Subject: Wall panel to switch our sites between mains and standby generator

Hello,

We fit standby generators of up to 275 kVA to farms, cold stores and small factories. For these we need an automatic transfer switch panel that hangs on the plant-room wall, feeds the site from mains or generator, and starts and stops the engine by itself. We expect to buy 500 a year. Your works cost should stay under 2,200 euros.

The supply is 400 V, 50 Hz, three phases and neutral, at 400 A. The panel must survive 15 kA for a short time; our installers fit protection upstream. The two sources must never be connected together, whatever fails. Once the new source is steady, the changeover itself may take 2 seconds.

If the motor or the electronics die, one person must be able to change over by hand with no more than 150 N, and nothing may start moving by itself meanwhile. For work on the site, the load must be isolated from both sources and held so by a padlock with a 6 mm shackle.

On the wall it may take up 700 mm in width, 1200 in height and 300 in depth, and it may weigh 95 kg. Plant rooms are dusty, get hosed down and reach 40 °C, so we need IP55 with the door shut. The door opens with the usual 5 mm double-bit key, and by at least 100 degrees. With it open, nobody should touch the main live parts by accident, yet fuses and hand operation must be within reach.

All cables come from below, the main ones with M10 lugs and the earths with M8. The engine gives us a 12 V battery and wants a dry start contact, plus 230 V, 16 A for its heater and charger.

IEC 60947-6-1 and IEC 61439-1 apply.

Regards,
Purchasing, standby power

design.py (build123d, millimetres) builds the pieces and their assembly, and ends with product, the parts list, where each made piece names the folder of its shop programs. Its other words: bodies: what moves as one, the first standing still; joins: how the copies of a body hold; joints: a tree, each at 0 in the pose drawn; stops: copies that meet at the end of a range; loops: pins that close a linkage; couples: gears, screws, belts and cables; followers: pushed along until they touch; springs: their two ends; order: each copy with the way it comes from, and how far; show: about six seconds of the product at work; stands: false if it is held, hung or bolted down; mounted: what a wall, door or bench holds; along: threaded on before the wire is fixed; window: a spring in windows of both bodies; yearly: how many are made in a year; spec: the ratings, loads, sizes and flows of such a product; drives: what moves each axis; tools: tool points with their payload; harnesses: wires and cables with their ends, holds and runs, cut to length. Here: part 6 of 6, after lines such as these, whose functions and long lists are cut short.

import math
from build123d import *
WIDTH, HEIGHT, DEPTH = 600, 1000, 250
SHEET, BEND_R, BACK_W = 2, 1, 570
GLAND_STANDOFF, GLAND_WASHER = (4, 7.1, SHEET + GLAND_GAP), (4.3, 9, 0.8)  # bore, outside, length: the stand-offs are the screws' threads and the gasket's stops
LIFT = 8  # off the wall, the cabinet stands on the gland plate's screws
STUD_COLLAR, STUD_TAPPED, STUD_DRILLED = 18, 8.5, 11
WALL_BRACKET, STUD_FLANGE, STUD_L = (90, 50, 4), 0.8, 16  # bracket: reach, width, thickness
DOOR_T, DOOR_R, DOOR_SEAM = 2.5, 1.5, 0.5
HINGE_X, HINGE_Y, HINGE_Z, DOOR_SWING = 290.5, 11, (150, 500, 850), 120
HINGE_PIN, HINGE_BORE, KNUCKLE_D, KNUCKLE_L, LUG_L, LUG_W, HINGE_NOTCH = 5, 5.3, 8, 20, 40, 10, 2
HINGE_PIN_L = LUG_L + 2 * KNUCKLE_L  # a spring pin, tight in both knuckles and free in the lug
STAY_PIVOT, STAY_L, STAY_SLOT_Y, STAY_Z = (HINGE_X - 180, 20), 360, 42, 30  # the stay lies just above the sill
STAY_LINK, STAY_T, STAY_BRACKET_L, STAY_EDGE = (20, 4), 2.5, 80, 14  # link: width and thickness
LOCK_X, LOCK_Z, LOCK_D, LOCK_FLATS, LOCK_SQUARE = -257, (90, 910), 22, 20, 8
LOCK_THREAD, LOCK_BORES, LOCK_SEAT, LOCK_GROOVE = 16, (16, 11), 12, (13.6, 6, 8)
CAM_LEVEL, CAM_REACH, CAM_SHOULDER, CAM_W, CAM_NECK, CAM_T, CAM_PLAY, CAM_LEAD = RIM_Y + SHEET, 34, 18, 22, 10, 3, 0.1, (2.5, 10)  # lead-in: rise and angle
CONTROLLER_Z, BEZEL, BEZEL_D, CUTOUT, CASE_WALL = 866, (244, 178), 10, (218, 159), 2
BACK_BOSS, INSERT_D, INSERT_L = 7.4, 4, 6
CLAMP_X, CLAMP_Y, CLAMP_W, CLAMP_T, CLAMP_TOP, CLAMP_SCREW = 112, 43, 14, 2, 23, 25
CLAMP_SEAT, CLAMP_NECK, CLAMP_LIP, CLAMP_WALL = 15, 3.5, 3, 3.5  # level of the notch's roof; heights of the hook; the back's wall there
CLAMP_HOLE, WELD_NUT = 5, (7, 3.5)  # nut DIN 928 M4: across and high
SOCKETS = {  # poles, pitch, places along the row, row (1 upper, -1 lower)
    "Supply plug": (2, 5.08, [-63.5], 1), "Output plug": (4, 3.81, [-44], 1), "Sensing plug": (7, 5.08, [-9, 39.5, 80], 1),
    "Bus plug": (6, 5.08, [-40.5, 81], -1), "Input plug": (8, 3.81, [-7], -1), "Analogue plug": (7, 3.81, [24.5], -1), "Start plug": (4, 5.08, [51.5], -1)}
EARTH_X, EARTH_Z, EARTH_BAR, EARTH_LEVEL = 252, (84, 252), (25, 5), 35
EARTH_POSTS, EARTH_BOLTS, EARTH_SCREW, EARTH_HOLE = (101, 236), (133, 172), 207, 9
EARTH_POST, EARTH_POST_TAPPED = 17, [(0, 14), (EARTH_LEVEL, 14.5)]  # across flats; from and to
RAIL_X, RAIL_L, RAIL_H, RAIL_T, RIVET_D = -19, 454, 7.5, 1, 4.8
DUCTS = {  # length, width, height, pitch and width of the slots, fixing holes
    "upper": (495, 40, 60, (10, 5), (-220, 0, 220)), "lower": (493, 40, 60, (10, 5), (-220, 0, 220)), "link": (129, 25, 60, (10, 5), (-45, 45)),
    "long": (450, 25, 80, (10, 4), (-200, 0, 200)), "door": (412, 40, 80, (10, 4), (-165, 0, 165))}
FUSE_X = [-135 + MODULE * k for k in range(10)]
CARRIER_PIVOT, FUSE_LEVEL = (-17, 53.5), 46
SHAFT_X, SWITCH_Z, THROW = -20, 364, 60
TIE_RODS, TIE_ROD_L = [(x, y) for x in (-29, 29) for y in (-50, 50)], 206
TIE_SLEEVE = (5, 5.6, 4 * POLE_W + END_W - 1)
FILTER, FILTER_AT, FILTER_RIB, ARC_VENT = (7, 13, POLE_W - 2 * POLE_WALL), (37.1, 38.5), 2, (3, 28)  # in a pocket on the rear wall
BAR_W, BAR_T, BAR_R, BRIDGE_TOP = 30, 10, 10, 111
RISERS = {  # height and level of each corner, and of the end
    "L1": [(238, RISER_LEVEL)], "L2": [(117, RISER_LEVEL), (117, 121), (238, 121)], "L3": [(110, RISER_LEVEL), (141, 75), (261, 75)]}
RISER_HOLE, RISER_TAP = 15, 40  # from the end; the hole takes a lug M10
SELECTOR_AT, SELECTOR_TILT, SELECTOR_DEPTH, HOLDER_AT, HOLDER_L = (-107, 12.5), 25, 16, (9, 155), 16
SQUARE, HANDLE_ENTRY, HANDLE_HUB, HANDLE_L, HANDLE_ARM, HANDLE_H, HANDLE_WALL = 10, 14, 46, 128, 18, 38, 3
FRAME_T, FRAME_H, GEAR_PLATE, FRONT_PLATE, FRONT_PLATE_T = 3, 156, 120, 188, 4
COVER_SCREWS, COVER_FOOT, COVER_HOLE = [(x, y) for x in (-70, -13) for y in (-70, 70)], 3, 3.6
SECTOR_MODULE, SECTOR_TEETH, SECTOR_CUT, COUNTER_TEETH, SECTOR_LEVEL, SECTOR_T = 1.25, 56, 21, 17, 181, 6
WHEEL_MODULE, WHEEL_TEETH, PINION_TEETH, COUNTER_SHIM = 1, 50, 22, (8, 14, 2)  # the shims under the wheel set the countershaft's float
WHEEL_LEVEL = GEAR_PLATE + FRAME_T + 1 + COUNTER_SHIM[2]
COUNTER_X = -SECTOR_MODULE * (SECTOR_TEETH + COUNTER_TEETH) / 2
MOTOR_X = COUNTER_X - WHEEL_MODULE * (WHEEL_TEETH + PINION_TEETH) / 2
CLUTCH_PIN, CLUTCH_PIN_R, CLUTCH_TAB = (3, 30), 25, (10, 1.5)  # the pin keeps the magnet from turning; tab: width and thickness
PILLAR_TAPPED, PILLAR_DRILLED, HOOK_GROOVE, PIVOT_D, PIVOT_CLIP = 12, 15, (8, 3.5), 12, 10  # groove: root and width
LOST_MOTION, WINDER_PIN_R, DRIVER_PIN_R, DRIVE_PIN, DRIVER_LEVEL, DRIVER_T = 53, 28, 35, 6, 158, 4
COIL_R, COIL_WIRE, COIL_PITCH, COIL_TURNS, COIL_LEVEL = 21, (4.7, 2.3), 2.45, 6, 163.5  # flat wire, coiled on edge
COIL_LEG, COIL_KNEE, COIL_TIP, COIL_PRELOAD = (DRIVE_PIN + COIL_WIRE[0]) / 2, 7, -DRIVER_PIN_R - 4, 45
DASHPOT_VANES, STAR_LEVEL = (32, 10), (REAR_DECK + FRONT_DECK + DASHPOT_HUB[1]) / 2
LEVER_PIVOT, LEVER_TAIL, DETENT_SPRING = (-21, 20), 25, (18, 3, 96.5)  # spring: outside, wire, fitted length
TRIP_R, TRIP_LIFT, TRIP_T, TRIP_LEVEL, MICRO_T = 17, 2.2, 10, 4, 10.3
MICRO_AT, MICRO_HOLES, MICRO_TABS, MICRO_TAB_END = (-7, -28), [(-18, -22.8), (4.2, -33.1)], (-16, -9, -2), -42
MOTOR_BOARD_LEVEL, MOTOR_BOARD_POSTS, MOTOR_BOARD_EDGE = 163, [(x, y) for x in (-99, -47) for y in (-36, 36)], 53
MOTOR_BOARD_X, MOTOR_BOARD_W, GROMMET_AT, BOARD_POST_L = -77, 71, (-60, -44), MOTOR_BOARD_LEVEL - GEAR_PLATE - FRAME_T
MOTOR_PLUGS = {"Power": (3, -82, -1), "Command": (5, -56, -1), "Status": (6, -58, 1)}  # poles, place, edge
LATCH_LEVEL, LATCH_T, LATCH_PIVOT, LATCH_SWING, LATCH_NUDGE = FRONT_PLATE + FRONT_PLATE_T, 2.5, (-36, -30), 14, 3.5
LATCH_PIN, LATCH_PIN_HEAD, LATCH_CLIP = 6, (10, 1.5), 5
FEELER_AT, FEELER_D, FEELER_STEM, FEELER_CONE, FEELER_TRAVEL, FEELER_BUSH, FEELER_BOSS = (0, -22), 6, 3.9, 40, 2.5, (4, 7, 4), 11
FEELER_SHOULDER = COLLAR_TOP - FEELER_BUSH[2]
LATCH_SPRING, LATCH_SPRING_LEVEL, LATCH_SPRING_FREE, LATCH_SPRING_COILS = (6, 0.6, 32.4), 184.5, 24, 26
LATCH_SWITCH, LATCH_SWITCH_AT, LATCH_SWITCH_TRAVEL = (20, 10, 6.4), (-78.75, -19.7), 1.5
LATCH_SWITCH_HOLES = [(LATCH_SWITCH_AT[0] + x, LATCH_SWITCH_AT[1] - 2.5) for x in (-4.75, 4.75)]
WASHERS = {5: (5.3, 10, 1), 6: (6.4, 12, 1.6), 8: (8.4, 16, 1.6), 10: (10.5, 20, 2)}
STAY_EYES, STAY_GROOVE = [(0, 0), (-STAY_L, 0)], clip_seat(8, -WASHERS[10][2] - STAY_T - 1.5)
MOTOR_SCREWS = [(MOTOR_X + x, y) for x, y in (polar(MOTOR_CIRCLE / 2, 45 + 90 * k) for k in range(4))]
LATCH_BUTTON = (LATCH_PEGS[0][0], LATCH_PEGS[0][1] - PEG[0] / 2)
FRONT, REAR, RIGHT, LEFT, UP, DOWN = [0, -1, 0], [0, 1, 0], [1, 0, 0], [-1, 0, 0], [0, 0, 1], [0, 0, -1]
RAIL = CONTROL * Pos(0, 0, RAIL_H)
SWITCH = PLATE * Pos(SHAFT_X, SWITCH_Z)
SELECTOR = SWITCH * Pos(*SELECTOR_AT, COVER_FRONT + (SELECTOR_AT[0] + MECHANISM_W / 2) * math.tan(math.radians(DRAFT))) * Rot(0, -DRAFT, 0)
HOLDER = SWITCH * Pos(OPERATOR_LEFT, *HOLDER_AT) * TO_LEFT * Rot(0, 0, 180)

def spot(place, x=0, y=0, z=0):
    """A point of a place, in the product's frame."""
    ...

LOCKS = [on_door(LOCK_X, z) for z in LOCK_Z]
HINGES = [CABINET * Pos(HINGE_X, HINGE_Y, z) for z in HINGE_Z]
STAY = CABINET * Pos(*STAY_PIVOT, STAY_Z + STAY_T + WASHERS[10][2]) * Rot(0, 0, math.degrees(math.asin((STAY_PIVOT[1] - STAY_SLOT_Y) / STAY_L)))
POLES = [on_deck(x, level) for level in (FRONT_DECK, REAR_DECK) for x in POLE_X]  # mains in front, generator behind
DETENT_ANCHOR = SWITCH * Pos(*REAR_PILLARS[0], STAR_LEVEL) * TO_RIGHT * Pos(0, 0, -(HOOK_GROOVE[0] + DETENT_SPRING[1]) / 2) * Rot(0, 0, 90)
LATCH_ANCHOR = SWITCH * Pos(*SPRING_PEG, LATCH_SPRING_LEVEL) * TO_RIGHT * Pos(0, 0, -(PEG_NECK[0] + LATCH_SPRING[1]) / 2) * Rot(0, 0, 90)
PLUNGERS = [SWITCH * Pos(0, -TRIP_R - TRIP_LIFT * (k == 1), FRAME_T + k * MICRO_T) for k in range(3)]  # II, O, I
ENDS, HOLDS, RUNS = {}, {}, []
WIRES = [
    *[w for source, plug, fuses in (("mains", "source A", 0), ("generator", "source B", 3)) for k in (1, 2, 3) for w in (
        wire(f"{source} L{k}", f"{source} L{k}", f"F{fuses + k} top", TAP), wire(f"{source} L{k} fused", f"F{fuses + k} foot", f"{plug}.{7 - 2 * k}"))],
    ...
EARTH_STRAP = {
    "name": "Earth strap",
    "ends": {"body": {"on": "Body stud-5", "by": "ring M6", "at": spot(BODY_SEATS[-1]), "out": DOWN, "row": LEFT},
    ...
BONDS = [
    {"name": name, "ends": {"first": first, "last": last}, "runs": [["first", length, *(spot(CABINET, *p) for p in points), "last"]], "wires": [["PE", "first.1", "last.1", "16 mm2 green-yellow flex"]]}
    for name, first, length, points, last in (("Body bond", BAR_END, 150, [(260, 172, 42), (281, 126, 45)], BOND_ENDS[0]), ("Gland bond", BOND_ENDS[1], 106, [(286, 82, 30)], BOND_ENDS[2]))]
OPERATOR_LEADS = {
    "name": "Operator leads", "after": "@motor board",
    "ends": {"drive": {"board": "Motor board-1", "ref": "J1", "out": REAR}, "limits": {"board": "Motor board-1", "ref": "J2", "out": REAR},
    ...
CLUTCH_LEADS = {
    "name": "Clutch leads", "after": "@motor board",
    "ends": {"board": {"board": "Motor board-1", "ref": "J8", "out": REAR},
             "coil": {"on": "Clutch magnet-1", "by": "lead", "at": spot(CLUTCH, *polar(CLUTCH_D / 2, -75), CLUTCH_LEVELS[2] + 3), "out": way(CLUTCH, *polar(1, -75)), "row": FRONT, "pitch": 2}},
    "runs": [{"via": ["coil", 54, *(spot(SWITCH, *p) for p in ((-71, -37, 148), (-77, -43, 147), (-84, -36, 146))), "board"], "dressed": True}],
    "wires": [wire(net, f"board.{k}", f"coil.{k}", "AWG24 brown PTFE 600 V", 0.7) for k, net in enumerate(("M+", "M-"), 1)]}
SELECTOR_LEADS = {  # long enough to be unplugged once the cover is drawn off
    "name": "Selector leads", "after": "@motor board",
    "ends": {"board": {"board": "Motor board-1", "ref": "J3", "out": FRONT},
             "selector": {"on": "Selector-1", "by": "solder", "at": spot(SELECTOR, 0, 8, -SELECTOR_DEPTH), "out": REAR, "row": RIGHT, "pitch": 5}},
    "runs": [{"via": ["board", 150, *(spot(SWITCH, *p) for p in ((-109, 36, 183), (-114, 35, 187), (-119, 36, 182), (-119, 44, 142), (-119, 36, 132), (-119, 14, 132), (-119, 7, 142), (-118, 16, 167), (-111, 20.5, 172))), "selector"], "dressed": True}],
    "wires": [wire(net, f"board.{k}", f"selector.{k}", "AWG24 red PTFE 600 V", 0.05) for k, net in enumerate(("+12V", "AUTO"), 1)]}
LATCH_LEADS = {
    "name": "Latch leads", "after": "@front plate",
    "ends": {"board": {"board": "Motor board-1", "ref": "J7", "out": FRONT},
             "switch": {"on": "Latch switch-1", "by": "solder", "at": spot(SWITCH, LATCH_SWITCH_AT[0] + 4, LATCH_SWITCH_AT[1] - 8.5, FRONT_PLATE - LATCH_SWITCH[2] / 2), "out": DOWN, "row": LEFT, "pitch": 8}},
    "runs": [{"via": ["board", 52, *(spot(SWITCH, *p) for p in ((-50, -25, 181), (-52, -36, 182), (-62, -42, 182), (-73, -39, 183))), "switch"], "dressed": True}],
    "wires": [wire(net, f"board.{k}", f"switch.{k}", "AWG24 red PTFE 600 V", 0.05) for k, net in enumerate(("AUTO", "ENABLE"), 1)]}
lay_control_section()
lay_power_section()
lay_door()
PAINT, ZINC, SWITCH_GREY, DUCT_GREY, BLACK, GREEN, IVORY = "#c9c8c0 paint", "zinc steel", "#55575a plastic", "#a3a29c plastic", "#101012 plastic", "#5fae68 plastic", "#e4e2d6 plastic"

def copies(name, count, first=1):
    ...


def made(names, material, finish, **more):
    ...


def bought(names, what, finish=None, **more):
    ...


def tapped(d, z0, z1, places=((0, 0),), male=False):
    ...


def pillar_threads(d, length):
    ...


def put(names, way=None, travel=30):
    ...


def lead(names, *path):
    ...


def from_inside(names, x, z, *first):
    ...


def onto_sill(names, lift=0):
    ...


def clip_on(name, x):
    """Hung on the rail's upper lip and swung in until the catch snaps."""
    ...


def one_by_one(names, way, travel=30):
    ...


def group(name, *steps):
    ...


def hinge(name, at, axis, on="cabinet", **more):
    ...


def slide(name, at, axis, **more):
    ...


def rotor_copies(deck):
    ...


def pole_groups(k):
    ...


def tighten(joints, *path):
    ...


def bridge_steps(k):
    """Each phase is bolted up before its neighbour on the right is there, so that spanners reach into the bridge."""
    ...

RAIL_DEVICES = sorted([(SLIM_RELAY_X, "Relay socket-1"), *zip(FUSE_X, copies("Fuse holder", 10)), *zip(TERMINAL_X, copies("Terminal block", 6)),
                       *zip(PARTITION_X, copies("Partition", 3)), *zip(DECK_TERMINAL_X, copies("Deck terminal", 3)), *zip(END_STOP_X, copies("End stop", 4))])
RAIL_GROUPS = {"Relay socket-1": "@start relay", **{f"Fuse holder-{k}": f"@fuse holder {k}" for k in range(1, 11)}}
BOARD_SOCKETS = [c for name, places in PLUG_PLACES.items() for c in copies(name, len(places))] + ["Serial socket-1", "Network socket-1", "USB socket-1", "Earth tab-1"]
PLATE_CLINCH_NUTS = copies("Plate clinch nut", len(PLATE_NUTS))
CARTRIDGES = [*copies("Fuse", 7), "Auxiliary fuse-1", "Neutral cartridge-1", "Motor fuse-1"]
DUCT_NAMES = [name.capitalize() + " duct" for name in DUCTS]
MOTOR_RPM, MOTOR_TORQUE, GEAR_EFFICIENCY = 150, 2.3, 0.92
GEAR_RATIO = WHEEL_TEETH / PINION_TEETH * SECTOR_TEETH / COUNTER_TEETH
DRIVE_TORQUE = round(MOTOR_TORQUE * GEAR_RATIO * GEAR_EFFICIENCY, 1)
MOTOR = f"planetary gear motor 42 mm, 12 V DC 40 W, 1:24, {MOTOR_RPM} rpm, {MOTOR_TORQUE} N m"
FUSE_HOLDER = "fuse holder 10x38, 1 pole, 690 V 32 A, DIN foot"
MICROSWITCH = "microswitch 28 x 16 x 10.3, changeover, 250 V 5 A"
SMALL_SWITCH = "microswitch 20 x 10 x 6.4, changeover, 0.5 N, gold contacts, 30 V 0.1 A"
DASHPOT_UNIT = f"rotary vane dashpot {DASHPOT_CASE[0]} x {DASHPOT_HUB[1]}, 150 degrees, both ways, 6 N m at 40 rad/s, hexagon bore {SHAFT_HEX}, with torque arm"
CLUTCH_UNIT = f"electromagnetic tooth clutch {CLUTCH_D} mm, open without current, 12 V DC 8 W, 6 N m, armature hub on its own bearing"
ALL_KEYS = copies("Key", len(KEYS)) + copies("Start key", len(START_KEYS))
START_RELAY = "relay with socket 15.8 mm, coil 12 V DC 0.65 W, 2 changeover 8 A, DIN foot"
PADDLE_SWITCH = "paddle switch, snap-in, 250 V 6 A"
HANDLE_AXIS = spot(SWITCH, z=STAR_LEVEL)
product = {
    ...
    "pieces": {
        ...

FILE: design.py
        **made("Plate stud", "mild steel S235", "steel", threads=tapped(8, 17, 30, male=True) + tapped(8, -SHEET, STUD_TAPPED)),
        **made("Door gasket, Gland gasket, Controller gasket, Display gasket", "foam", "black rubber"),
        **made("Holder pad", "rubber EPDM", "black rubber"),
        **made("Stiffener, Guard bracket", "galvanised steel DX51D", ZINC),
        **made("Guard, Pane, Lens", "PC", "clear"),
        **made("Lock housing", "brass C360", "chrome", threads=tapped(LOCK_D, DOOR_T - 0.2, LOCK_THREAD, male=True)),
        **made("Lock insert", "brass C360", "chrome", threads=tapped(5, CAM_LEVEL + CAM_T - 0.2, CAM_LEVEL - 8)),
        **made("Wall bracket, Lock cam", "structural steel S355", ZINC),
        **made("Switch foot, Stay link, Detent lever", "mild steel S235", ZINC),
        **made("Pointer, Gate", "brass C260", "nickel"),
        **made("Front plate", "mild steel S235", ZINC, threads=tapped(2, 0, FRONT_PLATE_T, LATCH_SWITCH_HOLES)),
        **made("Latch, Latch finger, Latch eye", "structural steel S355", "blackened steel"),
        **made("Feeler", "free-cutting steel 11SMnPb30", "blackened steel"),
        **made("Controller case, Controller back", "PC-ABS V0", BLACK),
        **made("Overlay", "PET", BLACK),
        **made("Key", "silicone", "#e8e8e4 plastic"),
        **made("Start key", "silicone", "#d0342c plastic", folder="key"),
        **made("Controller clamp", "steel DC01", ZINC),
        **made("Controller board, Motor board", "FR4", "#14502c plastic"),
        **made("Mounting plate, Control plate", "galvanised steel DX51D", ZINC),
        **made("Earth bar", "copper ETP", "copper", threads=tapped(5, EARTH_BAR[1], 0, [(0, EARTH_SCREW - EARTH_Z[0])])),
        **made("Earth post", "brass C360", "brass", threads=[t for ends in EARTH_POST_TAPPED for t in tapped(8, *ends)]),
        **made("Left shell, Right shell, End cover", "BMC", SWITCH_GREY),
        **made("Rotor", "BMC", "#2b2624 plastic"),
        **made("Terminal, Fixed contact, Moving contact, Neutral contact", "copper ETP", "silver"),
        **made("Contact spring", "stainless spring steel 301", "stainless steel", flexible=True),
        **made("Arc plate", "steel DC01", ZINC),
        **made("Bridge, Neutral link", "copper ETP", "copper"),
        **{name: piece for phase, path in RISERS.items() for name, piece in made(
            f"Riser {phase}", "copper ETP", "copper", threads=tapped(5, path[-1][1] + BAR_T / 2, path[-1][1] - BAR_T / 2, [(0, path[-1][0] - RISER_TAP)])).items()},
        **made("Switch frame", "mild steel S235", ZINC, threads=tapped(3, FRAME_T, 0, COVER_SCREWS + MICRO_HOLES)),
        **made("Gear plate", "mild steel S235", ZINC, threads=tapped(3, FRAME_T, 0, MOTOR_BOARD_POSTS)),
        **made("Rear pillar", "free-cutting steel 11SMnPb30", ZINC, threads=pillar_threads(5, GEAR_PLATE - FRAME_T)),
        **made("Pivot pillar", "alloy steel 42CrMo4", ZINC, threads=pillar_threads(5, GEAR_PLATE - FRAME_T)),
        **made("Front pillar", "free-cutting steel 11SMnPb30", ZINC, threads=pillar_threads(4, FRONT_PLATE - GEAR_PLATE - FRAME_T)),
        **made("Long spacer, Short spacer", "free-cutting steel 11SMnPb30", ZINC),
        **made("Output shaft, Rotor stub, Winder, Handle pin", "steel C45", ZINC),
        **made("Sector, Gear wheel, Countershaft, Motor pinion, Winder pin", "alloy steel 42CrMo4", "blackened steel"),
        **made("Star, Roller", "case-hardening steel 16MnCr5", "blackened steel"),
        **made("Drive spring, Detent spring, Latch spring", "spring steel", "blackened steel"),
        **made("Trip cam", "acetal (POM)", "white plastic"),
        **made("Operator cover, Mechanism cover", "PC-ABS V0", SWITCH_GREY),
        **made("Handle, Handle holder", "PA6-GF30", BLACK),
        **made("Driver, Driver pin, Lever pin, Latch pin", "alloy steel 42CrMo4", "blackened steel"),
        **made("Stay rail, Stay bracket", "mild steel S235", PAINT),
        **made("Stay pin", "free-cutting steel 11SMnPb30", ZINC),

        **bought("Body stud, Door stud, Bond stud", f"weld stud ISO 13918 PT M6x{STUD_L}", "steel", material="mild steel S235", threads=tapped(6, STUD_FLANGE, STUD_L, male=True)),
        **bought("Body washer, Door washer, Bond washer, Control washer", "ISO7089 M6"),
        **bought("Body nut, Door nut, Bond nut, Strap nut", "ISO4032 M6"),
        **bought("Wall washer, Plate washer, Earth washer, Earth post washer", "ISO7089 M8"),
        **bought("Plate nut, Earth nut", "ISO4032 M8"),
        **bought("Bracket clinch nut", "CLINCH M5"),
        **bought("Plate clinch nut", "CLINCH M6"),
        **bought("Gland stand-off", f"STANDOFF M4x{GLAND_STANDOFF[2]}"),
        **bought("Gland washer", "NYLON M4"),
        **bought("Gland screw, Motor screw", "ISO7380 M4x10"),
        **bought("Case insert", f"INSERT M3x{INSERT_L}"),
        **bought("Case screw", "ISO7045 M3x10"),
        **bought("Holder screw", "TAPPING 3.5x13"),
        **bought("Guard screw, Tap screw, Earth screw", "ISO7045 M5x8"),
        **bought("Rail rivet", "steel blind rivet 4.8 x 8 with large head", ZINC, material="cold-heading steel C10C", set=True),
        **bought("Duct rivet, Long duct rivet", "steel blind rivet 4.8 x 10 with large head", ZINC, material="cold-heading steel C10C", set=True),
        **bought("Clamp nut", "square weld nut DIN 928 M4", ZINC, material="mild steel S235", threads=tapped(4, 0, WELD_NUT[1])),  # plated with its clamp
        **bought("Clamp screw", f"ISO7045 M4x{CLAMP_SCREW}"),
        **bought("Board screw, Cover screw", "ISO7045 M3x6"),
        **bought("Cam screw", "ISO4017 M5x10"),
        **bought("Control bolt", "ISO4017 M6x12"),
        **bought("Wall bolt", "ISO4017 M8x14"),
        **bought("Earth post screw", "ISO4017 M8x16"),
        **bought("Earth bolt, Earth post bolt", "ISO4017 M8x25"),
        **bought("Terminal bolt", "ISO4017 M10x30"),
        **bought("Riser bolt", "ISO4017 M10x45"),
        **bought("Neutral bolt", "ISO4017 M10x120"),
        **bought("Terminal washer", "ISO7089 M10"),
        **bought("Terminal nut", "ISO4032 M10"),
        **bought("Conical washer", "conical contact washer NF E 25-511 M10, narrow, drawn flat", ZINC, material="spring steel"),
        **bought("Tie rod", f"ROD M5x{TIE_ROD_L}"),
        **bought("Tie sleeve", f"insulating polyester tube 5 x 0.3, 8 kV, cut to {TIE_SLEEVE[2]}", IVORY, material="PET"),
        **bought("Arc filter", "pad of knitted stainless wire {:g} x {:g} x {:g}, 80% open".format(*FILTER), "stainless steel", grams=6),
        **bought("Tie washer", "ISO7089 M5"),
        **bought("Tie nut, Frame nut", "ISO4032 M5"),
        **bought("Switch bolt", "ISO4762 M6x12"),
        **bought("Pillar screw", "ISO4762 M5x12"),
        **bought("Hinge screw, Gear plate screw", "ISO4762 M4x10"),
        **bought("Microswitch screw", "ISO4762 M3x35"),
        **bought("Latch switch screw", "ISO4762 M2x10"),
        **bought("Front plate screw", "ISO10642 M4x12"),
        **bought("Contact pin", "coiled spring pin 4 x 22, light duty, ISO 8751", "steel", material="spring steel"),
        **bought("Wheel pin", "coiled spring pin 3 x 16, heavy duty, ISO 8748", "blackened steel", material="spring steel"),
        **bought("Pointer pin", "coiled spring pin 3 x 50, ISO 8750", "steel", material="spring steel"),
        **bought("Latch peg", "grooved pin with neck DIN 1469 C 4 x 12", "steel", material="free-cutting steel 11SMnPb30"),
        **bought("Spring ball", "spring ball plunger 5 x 6, smooth, to press in, 12 N", "stainless steel", grams=0.6),
        **bought("Shim pack", "shim rings DIN 988 14 x 20, chosen on assembly, 0.3 to 1.7 in all", "steel", material="steel DC01"),
        **bought("Counter shim", "shim rings DIN 988 8 x 14, chosen on assembly, 1.5 to 2.5 in all", "steel", material="steel DC01"),
        **bought("Latch clip", f"DIN6799 {LATCH_CLIP}"),
        **bought("Hinge pin", f"coiled spring pin {HINGE_PIN} x {HINGE_PIN_L}, heavy duty, zinc flake", ZINC, material="spring steel"),
        **bought("Lever clip", f"DIN6799 {PIVOT_CLIP}"),
        **bought("Stay clip", f"DIN6799 {STAY_GROOVE[0]}"),
        **bought("Stay washer", "NYLON M10"),
        **bought("Hinge washer", "bonded sealing washer M4, 4.5 x 7 x 1", ZINC, material="mild steel S235"),
        **bought("Lock O-ring", "ORING 13.5x1.5"),
        **bought("Conduit clip", "conduit clip 25 with latching lid, M6 in its foot", DUCT_GREY, material="PA6", threads=tapped(6, 0, STUD_L + 1)),
        **bought("Tie mount, Loom mount", "adhesive cable tie mount 19 x 19", IVORY, material="ABS"),
        **bought("Grommet", "grommet 8 x 12, for sheet of 3", "black rubber", material="rubber EPDM"),
        **bought("Lock seal", "flat sealing ring 22 x 25 x 1, EPDM", "black rubber", material="rubber EPDM"),
        **bought("Lock nut", "lock nut M22 x 1.5, 27 across flats", ZINC, material="mild steel S235", threads=tapped(LOCK_D, 0, 5)),
        **bought("Lock wave washer", "wave spring washer 11.2 x 15.6, drawn flat", "steel", material="spring steel"),
        **bought("Cam washer", "large washer ISO 7093 M5", ZINC, material="mild steel S235"),
        **bought("Board post", f"hexagon spacer M3 x {BOARD_POST_L}, male and female", "brass", material="brass C360", threads=tapped(3, 0, -6, male=True) + tapped(3, BOARD_POST_L, BOARD_POST_L - 8)),
        **bought("Output bush", "flanged sintered bronze bush 10 x 13 x 4", "bronze", material="sintered bronze"),
        **bought("Pilot bush", "flanged sintered bronze bush 10 x 13 x 16", "bronze", material="sintered bronze"),
        **bought("Winder bush", "flanged sintered bronze bush 18 x 21 x 5", "bronze", material="sintered bronze"),
        **bought("Rotor bush", "flanged sintered bronze bush 22 x 25 x 5", "bronze", material="sintered bronze"),
        **bought("Counter bush", "flanged sintered bronze bush 8 x 10 x 4", "bronze", material="sintered bronze"),
        **bought("Feeler bush", "plain polymer bush {} x {} x {}, to press in".format(*FEELER_BUSH), BLACK, material="acetal (POM)"),
        **bought("Mitre gear", "mitre gear module 2, 16 teeth, hardened, hexagon bore 12 with one corner flat", "steel", material="steel C45"),
        **bought("Gear motor", MOTOR, "steel", grams=760, threads=tapped(4, 0, -9, [(x - MOTOR_X, y) for x, y in MOTOR_SCREWS])),
        **bought("Motor shaft", MOTOR, "steel", grams=13),
        **bought("Microswitch", MICROSWITCH, BLACK, grams=6),
        **bought("Plunger", MICROSWITCH, "red plastic", grams=0.2),
        **bought("Latch switch", SMALL_SWITCH, BLACK, grams=1.6),
        **bought("Latch plunger", SMALL_SWITCH, "red plastic", grams=0.05),
        **bought("Dashpot", DASHPOT_UNIT, "blackened steel", grams=95),
        **bought("Dashpot hub", DASHPOT_UNIT, "steel", grams=26),
        **bought("Clutch magnet", CLUTCH_UNIT, ZINC, grams=105),
        **bought("Clutch rotor", CLUTCH_UNIT, "steel", grams=60),
        **bought("Clutch armature", CLUTCH_UNIT, "steel", grams=45),
        **bought("Clutch pin", "coiled spring pin {} x {}, ISO 8750".format(*CLUTCH_PIN), "steel", material="spring steel"),
        **bought("Selector", PADDLE_SWITCH, IVORY, grams=5),
        **bought("Selector paddle", PADDLE_SWITCH, IVORY, grams=1),
        **{name: piece for use, (poles, _, _) in MOTOR_PLUGS.items() for half in ("header", "plug")
           for name, piece in bought(f"{use} {half}", f"pluggable terminal {half} 5.08, {poles} poles, 320 V 12 A", GREEN, material="PA6 V0").items()},
        **{name: piece for use, (poles, pitch, _, _) in SOCKETS.items()
           for name, piece in bought(use, f"pluggable terminal block {pitch}, {poles} poles, with upright header", GREEN, material="PA6 V0").items()},
        **bought("Serial socket", "D-sub 9 connector, upright", "steel", grams=9),
        **bought("Network socket", "RJ45 socket, screened, upright", "steel", grams=5),
        **bought("USB socket", "USB-B socket, upright", "steel", grams=3),
        **bought("Earth tab", "board tab 6.3 x 0.8", "steel", material="brass C260"),
        **bought("Display", "LCD module 128 x 64, 3.3 V 0.3 W", "#16402c plastic", grams=35),
        **bought("Key ring", "conductive keypad pill, carbon-filled, ring 12 x 8 x 0.5", "black rubber", material="silicone"),
        **bought("Light pipe", "press-in light pipe 2.5 x 12, with collar", "#8a8f8c plastic", material="PC"),
        **{name: piece for use, (length, width, height, _, _) in zip(DUCT_NAMES, DUCTS.values()) for half in ("", " lid")
           for name, piece in bought(use + half, f"slotted wiring duct{half} {width} x {height}, cut to {length}", DUCT_GREY, material="PVC").items()},
        **bought("Rail", f"DIN rail 35 x 7.5, slotted, cut to {RAIL_L}", ZINC, material="galvanised steel DX51D"),
        **bought("Fuse holder", FUSE_HOLDER, IVORY, grams=55),
        **bought("Fuse carrier", FUSE_HOLDER, IVORY, grams=8),
        **bought("Fuse", "cartridge fuse 10x38 gG, 500 V 4 A", "white ceramic", grams=8),
        **bought("Auxiliary fuse", "cartridge fuse 10x38 gG, 500 V 16 A", "white ceramic", grams=8),
        **bought("Motor fuse", "cartridge fuse 10x38 gG, 500 V 10 A", "white ceramic", grams=8),
        **bought("Neutral cartridge", "solid neutral link 10x38, 32 A", "silver", grams=9),
        **bought("Terminal block", "screw terminal block 6 mm2, 800 V 41 A, DIN foot", "#bdbdba plastic", grams=15),
        **bought("Partition", "terminal partition plate, DIN foot", "#bdbdba plastic", grams=4),
        **bought("Deck terminal", "double-deck terminal block 2.5 mm2, 500 V 24 A, DIN foot", "#bdbdba plastic", grams=18),
        **bought("End stop", "end clamp for DIN rail, with screw", "#2c2c2e plastic", grams=10),
        **bought("Relay socket", START_RELAY, "#3f8fd8 plastic", grams=45),
        **bought("Start relay", START_RELAY, "#8d9296 plastic", grams=18),
        **bought("Relay module", "relay coil diode module 12 V", "white plastic", grams=4),
    },
    "bodies": {
        "cabinet": ["Back wall-1"],
        "door": ["Door-1", "Door gasket-1", *copies("Hinge knuckle", 6), *copies("Hinge pin", 3), *copies("Door stud", 11), "Conduit clip-2", *copies("Door washer", 10), *copies("Door nut", 10),
                 "Strap nut-2", "Tie mount-2", "Stay bracket-1", *copies("Clamp nut", 4), *copies("Lock seal", 2), *copies("Stiffener", 2), "Door duct-1", "Door duct lid-1", *copies("Lock housing", 2), *copies("Lock nut", 2),
                 "Controller case-1", "Overlay-1", "Lens-1", "Display-1", "Display gasket-1", *ALL_KEYS, *copies("Key ring", 12), *copies("Light pipe", 10), "Controller gasket-1",
                 "Controller board-1", "Controller back-1", *copies("Case insert", 6), *copies("Case screw", 6), *copies("Controller clamp", 4), *copies("Clamp screw", 4), *BOARD_SOCKETS],
        **{name: [f"{piece}-{k}" for piece in ("Lock insert", "Lock O-ring", "Lock wave washer", "Lock cam", "Cam washer", "Cam screw")] for k, name in enumerate(("lower lock", "upper lock"), 1)},
        "stay": ["Stay link-1", *copies("Stay pin", 2), *copies("Stay washer", 2), *copies("Stay clip", 2)],
        "transfer": ["Winder-1", "Pilot bush-1", "Sector-1", "Winder pin-1", "Drive spring-1"],
        "countershaft": ["Countershaft-1", "Gear wheel-1", "Wheel pin-1", "Counter shim-1"],
        "motor": ["Motor shaft-1", "Clutch rotor-1", "Clutch armature-1", "Motor pinion-1"],
        "output shaft": ["Output shaft-1", "Driver-1", "Driver pin-1", "Star-1", *copies("Mitre gear", 2), *copies("Trip cam", 3), *copies("Long spacer", 2), *copies("Short spacer", 2),
                         *copies("Shim pack", 2), "Dashpot hub-1", "Pointer pin-1", "Gate-1", "Pointer-1"],
        "latch": ["Latch-1", "Latch finger-1", "Latch eye-1", *copies("Latch peg", 2)],
        "latch switch": ["Latch plunger-1"],
        "feeler": ["Feeler-1"],
        "mains rotor": rotor_copies(0),
        "generator rotor": rotor_copies(1),
        "detent": [*copies("Detent lever", 2), *copies("Lever pin", 2), "Roller-1"],
        **{f"position {name}": [f"Plunger-{k}"] for k, name in enumerate(("II", "O", "I"), 1)},
        "selector": ["Selector paddle-1"],
        "handle": ["Handle-1", "Handle pin-1", "Spring ball-1"],
        **{f"fuse {k}": [f"Fuse carrier-{k}", c] for k, c in enumerate(CARTRIDGES, 1)},
    },
    "joins": [
        # seams by MIG, studs by capacitor discharge, nuts by their projections
        *[[c, "Back wall-1", "weld"] for c in ["Roof-1", "Floor-1", "Left wall-1", "Right wall-1", *copies("Plate stud", 4)]],
        *[[c, "Left wall-1", "weld"] for c in ["Roof-1", "Floor-1", *copies("Body stud", 2)]],
        *[[c, "Right wall-1", "weld"] for c in ["Roof-1", "Floor-1", *copies("Body stud", 4, 3), *copies("Bond stud", 2)]], ["Bond stud-3", "Gland plate-1", "weld"],
        *[[c, "Door-1", "weld"] for c in copies("Hinge knuckle", 6) + copies("Door stud", 11)],
        ["Stay bracket-1", "Door-1", "weld"], ["Stay rail-1", "Floor-1", "weld"], *[[c, "Stay link-1", "press"] for c in copies("Stay pin", 2)],
        *[[f"Clamp nut-{k}", f"Controller clamp-{k}", "weld"] for k in range(1, 5)],
        *[[f"Hinge pin-{k}", f"Hinge knuckle-{n}", "press"] for k in (1, 2, 3) for n in (k, k + 3)],
        *[[c, "Mounting plate-1", "press"] for c in PLATE_CLINCH_NUTS], *[[c, "Floor-1", "press"] for c in copies("Gland stand-off", 12)],
        *[[c, "Control plate-1", "stake"] for c in copies("Rail rivet", 3) + copies("Duct rivet", 8)],
        *[[c, "Mounting plate-1", "stake"] for c in copies("Long duct rivet", 3)],
        *[[f"Bracket clinch nut-{k}", f"Guard bracket-{k}", "press"] for k in range(1, 5)],
        ["Door gasket-1", "Door-1", "glue"], ["Overlay-1", "Controller case-1", "glue"], ["Lens-1", "Controller case-1", "glue"],
        ["Tie mount-1", "Right wall-1", "glue"], ["Tie mount-2", "Door-1", "glue"], *[[f"Loom mount-{k}", f"Left shell-{2 * k}", "glue"] for k in (1, 2)],
        *[[key, f"Key ring-{k}", "overmould"] for k, key in enumerate(ALL_KEYS, 1)],
        *[[c, "Controller case-1", "press"] for c in copies("Light pipe", 10)],
        *[[c, "Controller back-1", "press"] for c in copies("Case insert", 6)],  # knurled and melted in
        *[[c, "Controller board-1", "solder"] for c in ["Display-1", *BOARD_SOCKETS]],
        *[[f"{use} header-1", "Motor board-1", "solder"] for use in MOTOR_PLUGS],
        *[[f"{use} plug-1", f"{use} header-1", "press"] for use in MOTOR_PLUGS],  # plugged in by hand
        *[[f"{name} lid-1", f"{name}-1", "snap"] for name in DUCT_NAMES],
        *[[c, "Rail-1", "snap"] for _, c in RAIL_DEVICES],
        *[[c, f"Fuse carrier-{k}", "snap"] for k, c in enumerate(CARTRIDGES, 1)],
        ["Relay module-1", "Relay socket-1", "press"],  # plugged in by hand
        *[[f"Fixed contact-{k}", f"Terminal-{k}", "braze"] for k in range(1, 17)],  # by induction, so that the terminal's eye stays hard
        *[[f"Contact pin-{k}", f"Rotor-{k}", "press"] for k in range(1, 9)],
        *[[c, "Switch frame-1", "press"] for c in ["Output bush-1", *copies("Rotor bush", 2)]],
        ["Winder bush-1", "Front plate-1", "press"], ["Counter bush-1", "Gear plate-1", "press"], ["Counter bush-2", "Front plate-1", "press"],
        *[[pin, lever, "press"] for pin in copies("Lever pin", 2) for lever in copies("Detent lever", 2)],
        ["Driver pin-1", "Driver-1", "press"], ["Winder pin-1", "Sector-1", "press"], ["Pilot bush-1", "Winder-1", "press"], ["Clutch pin-1", "Gear plate-1", "press"],
        *[["Pointer pin-1", c, "press"] for c in ("Driver-1", "Gate-1", "Pointer-1")], ["Spring ball-1", "Handle pin-1", "press"],
        ["Latch finger-1", "Latch-1", "weld"], ["Latch eye-1", "Latch-1", "weld"], ["Feeler bush-1", "Mechanism cover-1", "press"],
        *[[f"Latch peg-{k}", plate, "press"] for k, plate in enumerate(("Latch-1", "Latch-1", "Front plate-1"), 1)],
        ["Wheel pin-1", "Countershaft-1", "press"], ["Wheel pin-1", "Gear wheel-1", "press"],
        # the flats drive, and retaining compound keeps each on: the bearings of gear motor and clutch don't bear a press
        ["Clutch rotor-1", "Motor shaft-1", "glue"], ["Motor pinion-1", "Clutch armature-1", "glue"],
        ["Selector-1", "Operator cover-1", "snap"], ["Handle-1", "Handle pin-1", "overmould"],
    ],
    "joints": [
        hinge("door", spot(HINGES[1]), UP, range=[0, DOOR_SWING], after={"lower lock": 90, "upper lock": 90}, holds_by="hand"),
        *[hinge(name, spot(LOCKS[k - 1]), REAR, "door", range=[0, 90], holds_by=[f"Lock wave washer-{k}", f"Lock housing-{k}"]) for k, name in enumerate(("lower lock", "upper lock"), 1)],
        hinge("stay", spot(STAY), UP, "door"),
        hinge("transfer", HANDLE_AXIS, FRONT, range=[-THROW, THROW]),  # mains, off, generator; a hand can wind on to WINDER_STOP against the spring
        hinge("countershaft", spot(SWITCH, COUNTER_X, 0, WHEEL_LEVEL), FRONT),
        hinge("motor", spot(SWITCH, MOTOR_X, 0, GEAR_PLATE), FRONT),
        hinge("output shaft", HANDLE_AXIS, FRONT),
        hinge("mains rotor", spot(POLES[0]), RIGHT),
        hinge("generator rotor", spot(POLES[4]), RIGHT),
        hinge("detent", spot(SWITCH, *LEVER_PIVOT, STAR_LEVEL), FRONT, range=[-14, 0]),
        hinge("latch", spot(SWITCH, *LATCH_PIVOT, LATCH_LEVEL), REAR, range=[0, LATCH_SWING]),
        slide("latch switch", spot(SWITCH, *LATCH_BUTTON, FRONT_PLATE - LATCH_SWITCH[2] / 2), UP, range=[0, LATCH_SWITCH_TRAVEL]),
        slide("feeler", spot(SWITCH, *FEELER_AT, FEELER_SHOULDER), REAR, range=[0, FEELER_TRAVEL], after={"latch": LATCH_NUDGE}),
        *[slide(f"position {name}", spot(PLUNGERS[k], z=MICRO_T / 2), UP, range=[0, TRIP_LIFT] if name == "O" else [-TRIP_LIFT, 0]) for k, name in enumerate(("II", "O", "I"))],
        hinge("selector", spot(SELECTOR, z=-3), list(SELECTOR.x_axis.direction), range=[0, 2 * SELECTOR_TILT], holds_by=["Selector paddle-1", "Selector-1"]),
        slide("handle", spot(HOLDER), LEFT, range=[0, HANDLE_ENTRY - 1], comes_out=True, holds_by=["Holder pad-1", "Handle pin-1"]),  # a millimetre more frees it for the winder's socket
        *[hinge(f"fuse {k}", spot(RAIL, x, *CARRIER_PIVOT), RIGHT, range=[0, 45], holds_by=[f"Fuse carrier-{k}", f"Fuse holder-{k}"]) for k, x in enumerate(FUSE_X, 1)],
    ],
    "stops": [
        {"joint": "door", "at": DOOR_SWING, "between": ["Stay pin-2", "Stay rail-1"]},
        *[{"joint": "latch", "at": at, "between": ["Latch peg-2", "Front plate-1"]} for at in (0, LATCH_SWING)],
        *[{"joint": name, "at": at, "between": [f"Lock cam-{k}", f"Lock housing-{k}"]} for k, name in enumerate(("lower lock", "upper lock"), 1) for at in (0, 90)],
    ],
    "loops": [{"type": "slot", "between": ["cabinet", "stay"], "at": spot(STAY, *STAY_EYES[1], -WASHERS[10][2] - STAY_T / 2), "axis": UP, "along": RIGHT}],
    "couples": [
        {"follows": "countershaft", "drive": "transfer", "ratio": -SECTOR_TEETH / COUNTER_TEETH, "between": ["Countershaft-1", "Sector-1"]},
        {"follows": "motor", "drive": "countershaft", "ratio": -WHEEL_TEETH / PINION_TEETH, "between": ["Motor pinion-1", "Gear wheel-1"]},
        {"follows": "output shaft", "drive": "transfer", "ratio": 1, "between": ["Driver pin-1", "Drive spring-1"]},
        {"follows": "mains rotor", "drive": "output shaft", "ratio": 1, "between": ["Mitre gear-3", "Mitre gear-1"]},
        {"follows": "generator rotor", "drive": "output shaft", "ratio": -1, "between": ["Mitre gear-4", "Mitre gear-2"]},
    ],
    "followers": [
        {"joint": "detent", "between": ["Roller-1", "Star-1"], "toward": 1},
        {"joint": "latch switch", "between": ["Latch plunger-1", "Latch peg-1"], "toward": 1},
        *[{"joint": f"position {name}", "between": [f"Plunger-{k}", f"Trip cam-{k}"], "toward": 1} for k, name in enumerate(("II", "O", "I"), 1)],
    ],
    "springs": [
        {"copy": "Detent spring-1", "from": ["cabinet", spot(DETENT_ANCHOR)], "to": ["detent", spot(DETENT_ANCHOR, z=DETENT_SPRING[2])]},
        {"copy": "Latch spring-1", "from": ["cabinet", spot(LATCH_ANCHOR)], "to": ["latch", spot(LATCH_ANCHOR, z=LATCH_SPRING[2])]},
        {"copy": "Drive spring-1", "window": True, "from": ["transfer", spot(SWITCH, -WINDER_PIN_R, COIL_LEG, COIL_LEVEL)],
         "to": ["output shaft", spot(SWITCH, -DRIVER_PIN_R, -COIL_LEG, COIL_LEVEL + COIL_TURNS * COIL_PITCH)]},
    ],
    # one second from I to II
    "drives": [{"joint": "transfer", "by": ["Gear motor-1", "Motor shaft-1"], "rated": DRIVE_TORQUE, "peak": 2 * DRIVE_TORQUE, "speed": round(6 * MOTOR_RPM / GEAR_RATIO), "brake": False}],
    "tools": [],
    "harnesses": [{"name": "Control loom", "ends": ENDS, "holds": HOLDS, "runs": RUNS, "wires": WIRES}, EARTH_STRAP, *BONDS, OPERATOR_LEADS, CLUTCH_LEADS, SELECTOR_LEADS, LATCH_LEADS],
    "order": [
        # The screws and nuts of the switch's mechanism and poles, the hinge screws, the cam screws and those behind the earth posts go in with threadlocker; contacts, gears, star and drive spring are greased.
        group("floor", put("Floor-1"), put(copies("Gland stand-off", 12), UP)),
        group("body", put("Back wall-1"), put("Left wall-1", LEFT), put("Right wall-1", RIGHT), put("@floor", DOWN, 40), put("Roof-1", UP, 40), put(copies("Plate stud", 4), FRONT, 260),
              put(copies("Body stud", 2), RIGHT), put(copies("Body stud", 4, 3) + copies("Bond stud", 2), LEFT), lead(["Stay rail-1"], [0, 0, STAY_Z], [0, -100, 0])),

        *[g for k in range(1, 9) for g in pole_groups(k)],
        group("detent", put("Detent lever-1"), put(copies("Lever pin", 2), FRONT), put("Roller-1", FRONT), put("Detent lever-2", FRONT),
              put("Pivot pillar-1", REAR, 60), put(copies("Lever clip", 2), LEFT)),
        group("rear mitre", put("Long spacer-1"), put("Mitre gear-2", FRONT)),
        group("dashpot", put(["Dashpot-1", "Dashpot hub-1"])),

        group("clutch", put(["Clutch armature-1", "Clutch rotor-1", "Clutch magnet-1"]), put("Motor pinion-1", REAR)),
        group("gear plate", put("Gear plate-1"), put(["Counter bush-1", "Grommet-1", "Clutch pin-1"], FRONT), put(copies("Front pillar", 3), FRONT), put(copies("Gear plate screw", 3), REAR),
              put(["Gear motor-1", "Motor shaft-1"], REAR, 50), put(copies("Motor screw", 4), FRONT, 80)),
        group("motor board", put("Motor board-1"), put([f"{use} header-1" for use in MOTOR_PLUGS], FRONT)),
        group("driver", put("Driver-1"), put("Driver pin-1", REAR), put("Pointer pin-1", FRONT)),
        group("winder", put("Winder-1"), put("Pilot bush-1", REAR)),
        group("sector", put("Sector-1"), put("Winder pin-1", FRONT, 40)),
        group("front plate", put("Front plate-1"), put(["Winder bush-1", "Counter bush-2"], REAR), put(["Latch switch-1", "Latch plunger-1"], REAR), put(copies("Latch switch screw", 2), REAR)),
        group("latch", put("Latch-1"), put(["Latch finger-1", "Latch eye-1"], FRONT)),
        group("operator cover", put("Operator cover-1"), put("Holder pad-1", LEFT), put("Handle holder-1", LEFT), put(copies("Holder screw", 2), RIGHT, 120)),
        group("handle", put("Handle pin-1"), put("Handle-1", LEFT, 40), put("Spring ball-1", DOWN)),
        group("switch", put("Switch frame-1"), put("Output bush-1", FRONT, 200), put(copies("Rotor bush", 2), LEFT, 150),
              put(copies("Mitre gear", 2, 3), LEFT, 150),
              *[put([f"Microswitch-{k}", f"Plunger-{k}"], DOWN, 70) for k in (1, 2, 3)], put(copies("Microswitch screw", 2), FRONT, 200),
              *one_by_one([*copies("Trip cam", 3), "Shim pack-1", "@rear mitre", "@dashpot", "Short spacer-1", "Star-1", "Short spacer-2", "Mitre gear-1"], LEFT, 150),
              put("Long spacer-2", FRONT, 70), put("Output shaft-1", FRONT, 200), put("Shim pack-2", FRONT, 50),
              put("@detent", LEFT, 120), put(copies("Rear pillar", 3), FRONT, 200), put(copies("Pillar screw", 4), REAR),
              lead(["@gear plate"], [0, -2, 0], [-120, 0, 0]), put(copies("Pillar screw", 4, 5), FRONT, 90),
              put("Counter shim-1", FRONT, 80), put("Gear wheel-1", FRONT, 80), put("@clutch", FRONT, 80),
              put("@driver", FRONT, 50), put("Drive spring-1", FRONT, 50), put("@winder", FRONT, 50), put("@sector", FRONT),
              put("Countershaft-1", FRONT, 90), put("Wheel pin-1", UP, 90), put(copies("Board post", 4), FRONT, 90), put("@motor board", FRONT, 50), put(copies("Board screw", 4), FRONT, 50),
              put("@front plate", FRONT), put(copies("Front plate screw", 3), FRONT),
              put("Detent spring-1", UP, 50),  # with a spring hook, now that pillars and shaft are held at both ends
              put(copies("Rotor stub", 2), RIGHT), *one_by_one([f"@pole {k}" for k in (5, 1, 6, 2, 7, 3, 8, 4)], RIGHT, 60),
              put("End cover-1", RIGHT), put(copies("Tie sleeve", 8), RIGHT, 230), put("Switch foot-1", RIGHT), put(copies("Tie rod", 8), RIGHT, 230),
              *[lead(copies("Frame nut", 8)[k::2], [-8, 0, 0], [0, 0, way]) for k, way in enumerate((-60, 60))], put(copies("Tie washer", 8), RIGHT, 40), put(copies("Tie nut", 8), RIGHT, 40),
              put("Gate-1", FRONT), put("Pointer-1", FRONT), put("Mechanism cover-1", FRONT, 210), lead(["@latch"], [-45, 0, 0], [0, -40, 0]), put("Latch pin-1", FRONT), put("Latch clip-1", DOWN, 60),
              put("Feeler-1", FRONT), put("Feeler bush-1", FRONT),
              put(copies("Latch peg", 3), FRONT), lead(["Latch spring-1"], [0, 0, 6], [-70, 0, 0]), put("@operator cover", LEFT, 110), put(copies("Cover screw", 4), FRONT, 210),
              put(["Selector-1", "Selector paddle-1"], FRONT), put(["Power plug-1", "Command plug-1"], DOWN, 50), put("Status plug-1", UP, 50),
              put(copies("Terminal washer", 8), REAR, 20), lead(copies("Terminal bolt", 8), [0, 34, 0], [200, 0, 0]), *tighten(range(1, 9), [0, -25, 0], [0, 0, -50]),
              put("Neutral link-1", UP, 50), put("Terminal washer-18", REAR, 60), put("Neutral bolt-1", REAR, 180), *tighten([18], [0, -180, 0]),
              *[step for k in (1, 2, 3) for step in bridge_steps(k)],
              put(copies("Tap screw", 3), FRONT), put(copies("Loom mount", 2), DOWN, 50)),
        *[group(f"fuse holder {k}", put(f"Fuse carrier-{k}"), put(c, REAR), put(f"Fuse holder-{k}", REAR)) for k, c in enumerate(CARTRIDGES, 1)],  # bought whole; the link drops into the tilted carrier
        group("start relay", put(["Relay socket-1", "Start relay-1"]), put("Relay module-1", FRONT, 50)),
        group("control section", put("Control plate-1"), put("Rail-1", FRONT), put(copies("Rail rivet", 3), FRONT),
              *[clip_on(RAIL_GROUPS.get(c, c), x) for x, c in RAIL_DEVICES],
              *one_by_one(["Upper duct-1", "Lower duct-1", "Link duct-1"], FRONT, 80), put(copies("Duct rivet", 8), FRONT, 80)),
        *[group(f"guard bracket {k}", put(f"Guard bracket-{k}"), put(f"Bracket clinch nut-{k}", REAR, 50)) for k in range(1, 5)],
        group("plate", put("Mounting plate-1"), put(PLATE_CLINCH_NUTS, REAR), put("@switch", FRONT), put(copies("Switch bolt", 6), FRONT, 220),
              put("@control section", FRONT, 220), put(copies("Control washer", 4), FRONT, 220), put(copies("Control bolt", 4), FRONT, 220),
              put("Long duct-1", FRONT, 220), put(copies("Long duct rivet", 3), FRONT, 220),
              put(copies("Earth post", 2), FRONT, 220), put(copies("Earth post washer", 2), REAR), put(copies("Earth post screw", 2), REAR),
              put("Earth bar-1", FRONT, 220), put(copies("Earth bolt", 2), REAR, 26), put(copies("Earth washer", 4), FRONT, 220),
              put(copies("Earth post bolt", 2) + copies("Earth nut", 2) + ["Earth screw-1"], FRONT, 220)),
        group("cabinet", put("@body"), put("@plate", FRONT, 260), put(copies("Plate washer", 4), FRONT, 240), put(copies("Plate nut", 4), FRONT, 240),
              lead(["Conduit clip-1"], [STUD_FLANGE - STUD_L - 0.2, 0, 0], [0, -120, 0], [-16, 0, 0], [0, -100, 0]),
              *one_by_one([f"{name} lid-1" for name in DUCT_NAMES[:4]], FRONT, 170),
              *[put(f"@guard bracket {k}", way) for k, way in enumerate((RIGHT, RIGHT, LEFT, LEFT), 1)],
              *[lead(names, [-60, 0, 0], [0, -140, 0]) for names in (["Strap nut-1", "Tie mount-1", *copies("Bond nut", 2)], copies("Bond washer", 2), copies("Bond nut", 2, 4))],
              *[lead(copies(name, count, first), [way, 0, 0], [0, -100, 0]) for name in ("Body washer", "Body nut") for count, first, way in ((2, 1, 60), (3, 3, -60))],
              put("@handle", LEFT, 20), put("Guard-1", FRONT, 100), put(copies("Guard screw", 4), FRONT, 50),
              *[put(copies(name, 4), REAR) for name in ("Wall bracket", "Wall washer", "Wall bolt")]),

        group("controller board", put("Controller board-1"), *one_by_one(BOARD_SOCKETS, REAR), put("Display-1", FRONT)),
        group("controller back", put("Controller back-1"), put(copies("Case insert", 6), FRONT)),
        *[group(f"key {k}", put(f"Key ring-{k}"), put(key, FRONT)) for k, key in enumerate(ALL_KEYS, 1)],
        group("controller", put("Controller case-1"), put(copies("Light pipe", 10), FRONT), put("Lens-1", FRONT), put("Display gasket-1", REAR), *one_by_one([f"@key {k + 1}" for k in range(len(ALL_KEYS))], REAR),
              put("@controller board", REAR), put("@controller back", REAR), put(copies("Case screw", 6), FRONT), put("Overlay-1", FRONT), put("Controller gasket-1", REAR, 50)),
        *[group(f"lock insert {k}", put(f"Lock insert-{k}"), put(f"Lock O-ring-{k}", REAR), put(f"Lock wave washer-{k}", REAR)) for k in (1, 2)],
        *[group(f"clamp {k}", put(f"Controller clamp-{k}"), put(f"Clamp nut-{k}", FRONT)) for k in range(1, 5)],
        group("stay", put("Stay link-1"), put(copies("Stay pin", 2), UP), put(copies("Stay washer", 2), DOWN)),
        group("door", put("Door-1"), put(copies("Hinge knuckle", 6) + ["Stay bracket-1"], REAR), put(copies("Door stud", 11), REAR), put("Door gasket-1", REAR),
              put(copies("Stiffener", 2) + ["Door duct-1", "Strap nut-2", "Tie mount-2"], REAR), put(copies("Door washer", 10), REAR, 90), put(copies("Door nut", 10), REAR, 90),
              put("@controller", FRONT, 50), *[lead([f"@clamp {k}"], [0, -CLAMP_LIP - 0.2, 0], [way, 0, 0]) for k, way in enumerate((-15, -15, 15, 15), 1)], put(copies("Clamp screw", 4), REAR, 90),
              put(copies("Lock seal", 2), FRONT), put(copies("Lock housing", 2), FRONT, 40), put(copies("Lock nut", 2), REAR, 90), put("@lock insert 1", FRONT, 40), put("@lock insert 2", FRONT, 40),
              put("Conduit clip-2", REAR, 90), put("Door duct lid-1", REAR), put(copies("Hinge lug", 3), REAR, 90), lead(copies("Hinge pin", 3), [0, 0, HINGE_PIN_L + 2], [0, 100, 0])),
        group("gland plate", put("Gland plate-1"), *one_by_one(["Bond stud-3", "Bond nut-3", "Bond washer-3", "Bond nut-6"], UP)),
        put("@cabinet"),
        lead(["@door"], [0, -0.5, 0], [6, 0, 0], [0, -100, 0]),
        *[from_inside(copies(name, 2, 2 * k - 1), HINGE_X, HINGE_Z[k - 1], *moves) for k in (3, 2, 1) for name, *moves in (
            ("Hinge washer", [0, 9, 0]), ("Hinge screw", [0, 11, 0], [0, 0, -LUG_L], [0, -1.5, 0]))],
        *[from_inside([f"{name}-{k}"], LOCK_X, LOCK_Z[k - 1], *first) for k in (2, 1) for name, *first in (
            ("Lock cam", [0, 3.5, 0]), ("Cam washer", [0, 1, 0]), ("Cam screw", [0, 11, 0], [0, 0, -30], [0, -15, 0]))],
        onto_sill(["@stay"], 10), onto_sill(copies("Stay clip", 2)),
        put("Gland gasket-1", DOWN), put("@gland plate", DOWN), put(copies("Gland washer", 12), DOWN), put(copies("Gland screw", 12), DOWN),
    ],
    "show": [
        {"move": {"lower lock": 90, "upper lock": 90}, "seconds": 0.7},
        {"move": {"door": 115}, "seconds": 1.6},
        {"move": {"transfer": -THROW}, "seconds": 0.8},
        {"move": {"transfer": THROW}, "seconds": 1.4},
        {"move": {"transfer": 0}, "seconds": 0.8},
        {"move": {"selector": 2 * SELECTOR_TILT, "latch": LATCH_SWING, "fuse 1": 45, "fuse 2": 45, "fuse 3": 45}, "seconds": 0.8},
    ],
    "stands": False,
    "mounted": copies("Wall bracket", 4),
    "spec": {
        "size": [WIDTH, DEPTH + BEZEL_D + 13, HEIGHT + LIFT],
        "grams": 85000,
        "volts": 400, "amps": 400, "hz": 50, "ka": 15, "bil_kv": 8, "watts_lost": 70, "cooling": "AN", "ip": "IP55",
        # the contacts' friction; the spring and the detent take up to 11 N m at another point of the stroke
        "work": [{"drive": "transfer", "by": "motor", "out": rotor, "travel": 2 * THROW, "newtons": 3000, "rated": 1000 * DRIVE_TORQUE} for rotor in ("mains rotor", "generator rotor")],
        "mates": [["Rail-1", "DIN rail"], *[[c, "DIN foot"] for c in ("Fuse holder-1", "Terminal block-1")], ["Fuse-1", "fuse 10x38"],
                  *[[f"Terminal bolt-{k}", "stud M10"] for k in (1, 5, 10)], ["Earth bolt-1", "stud M8"]],
        "swap": {"pull": FRONT, "grip": "Fuse carrier-1", "release": "tilt the carrier", "live": False, "tools": False},
    },
}
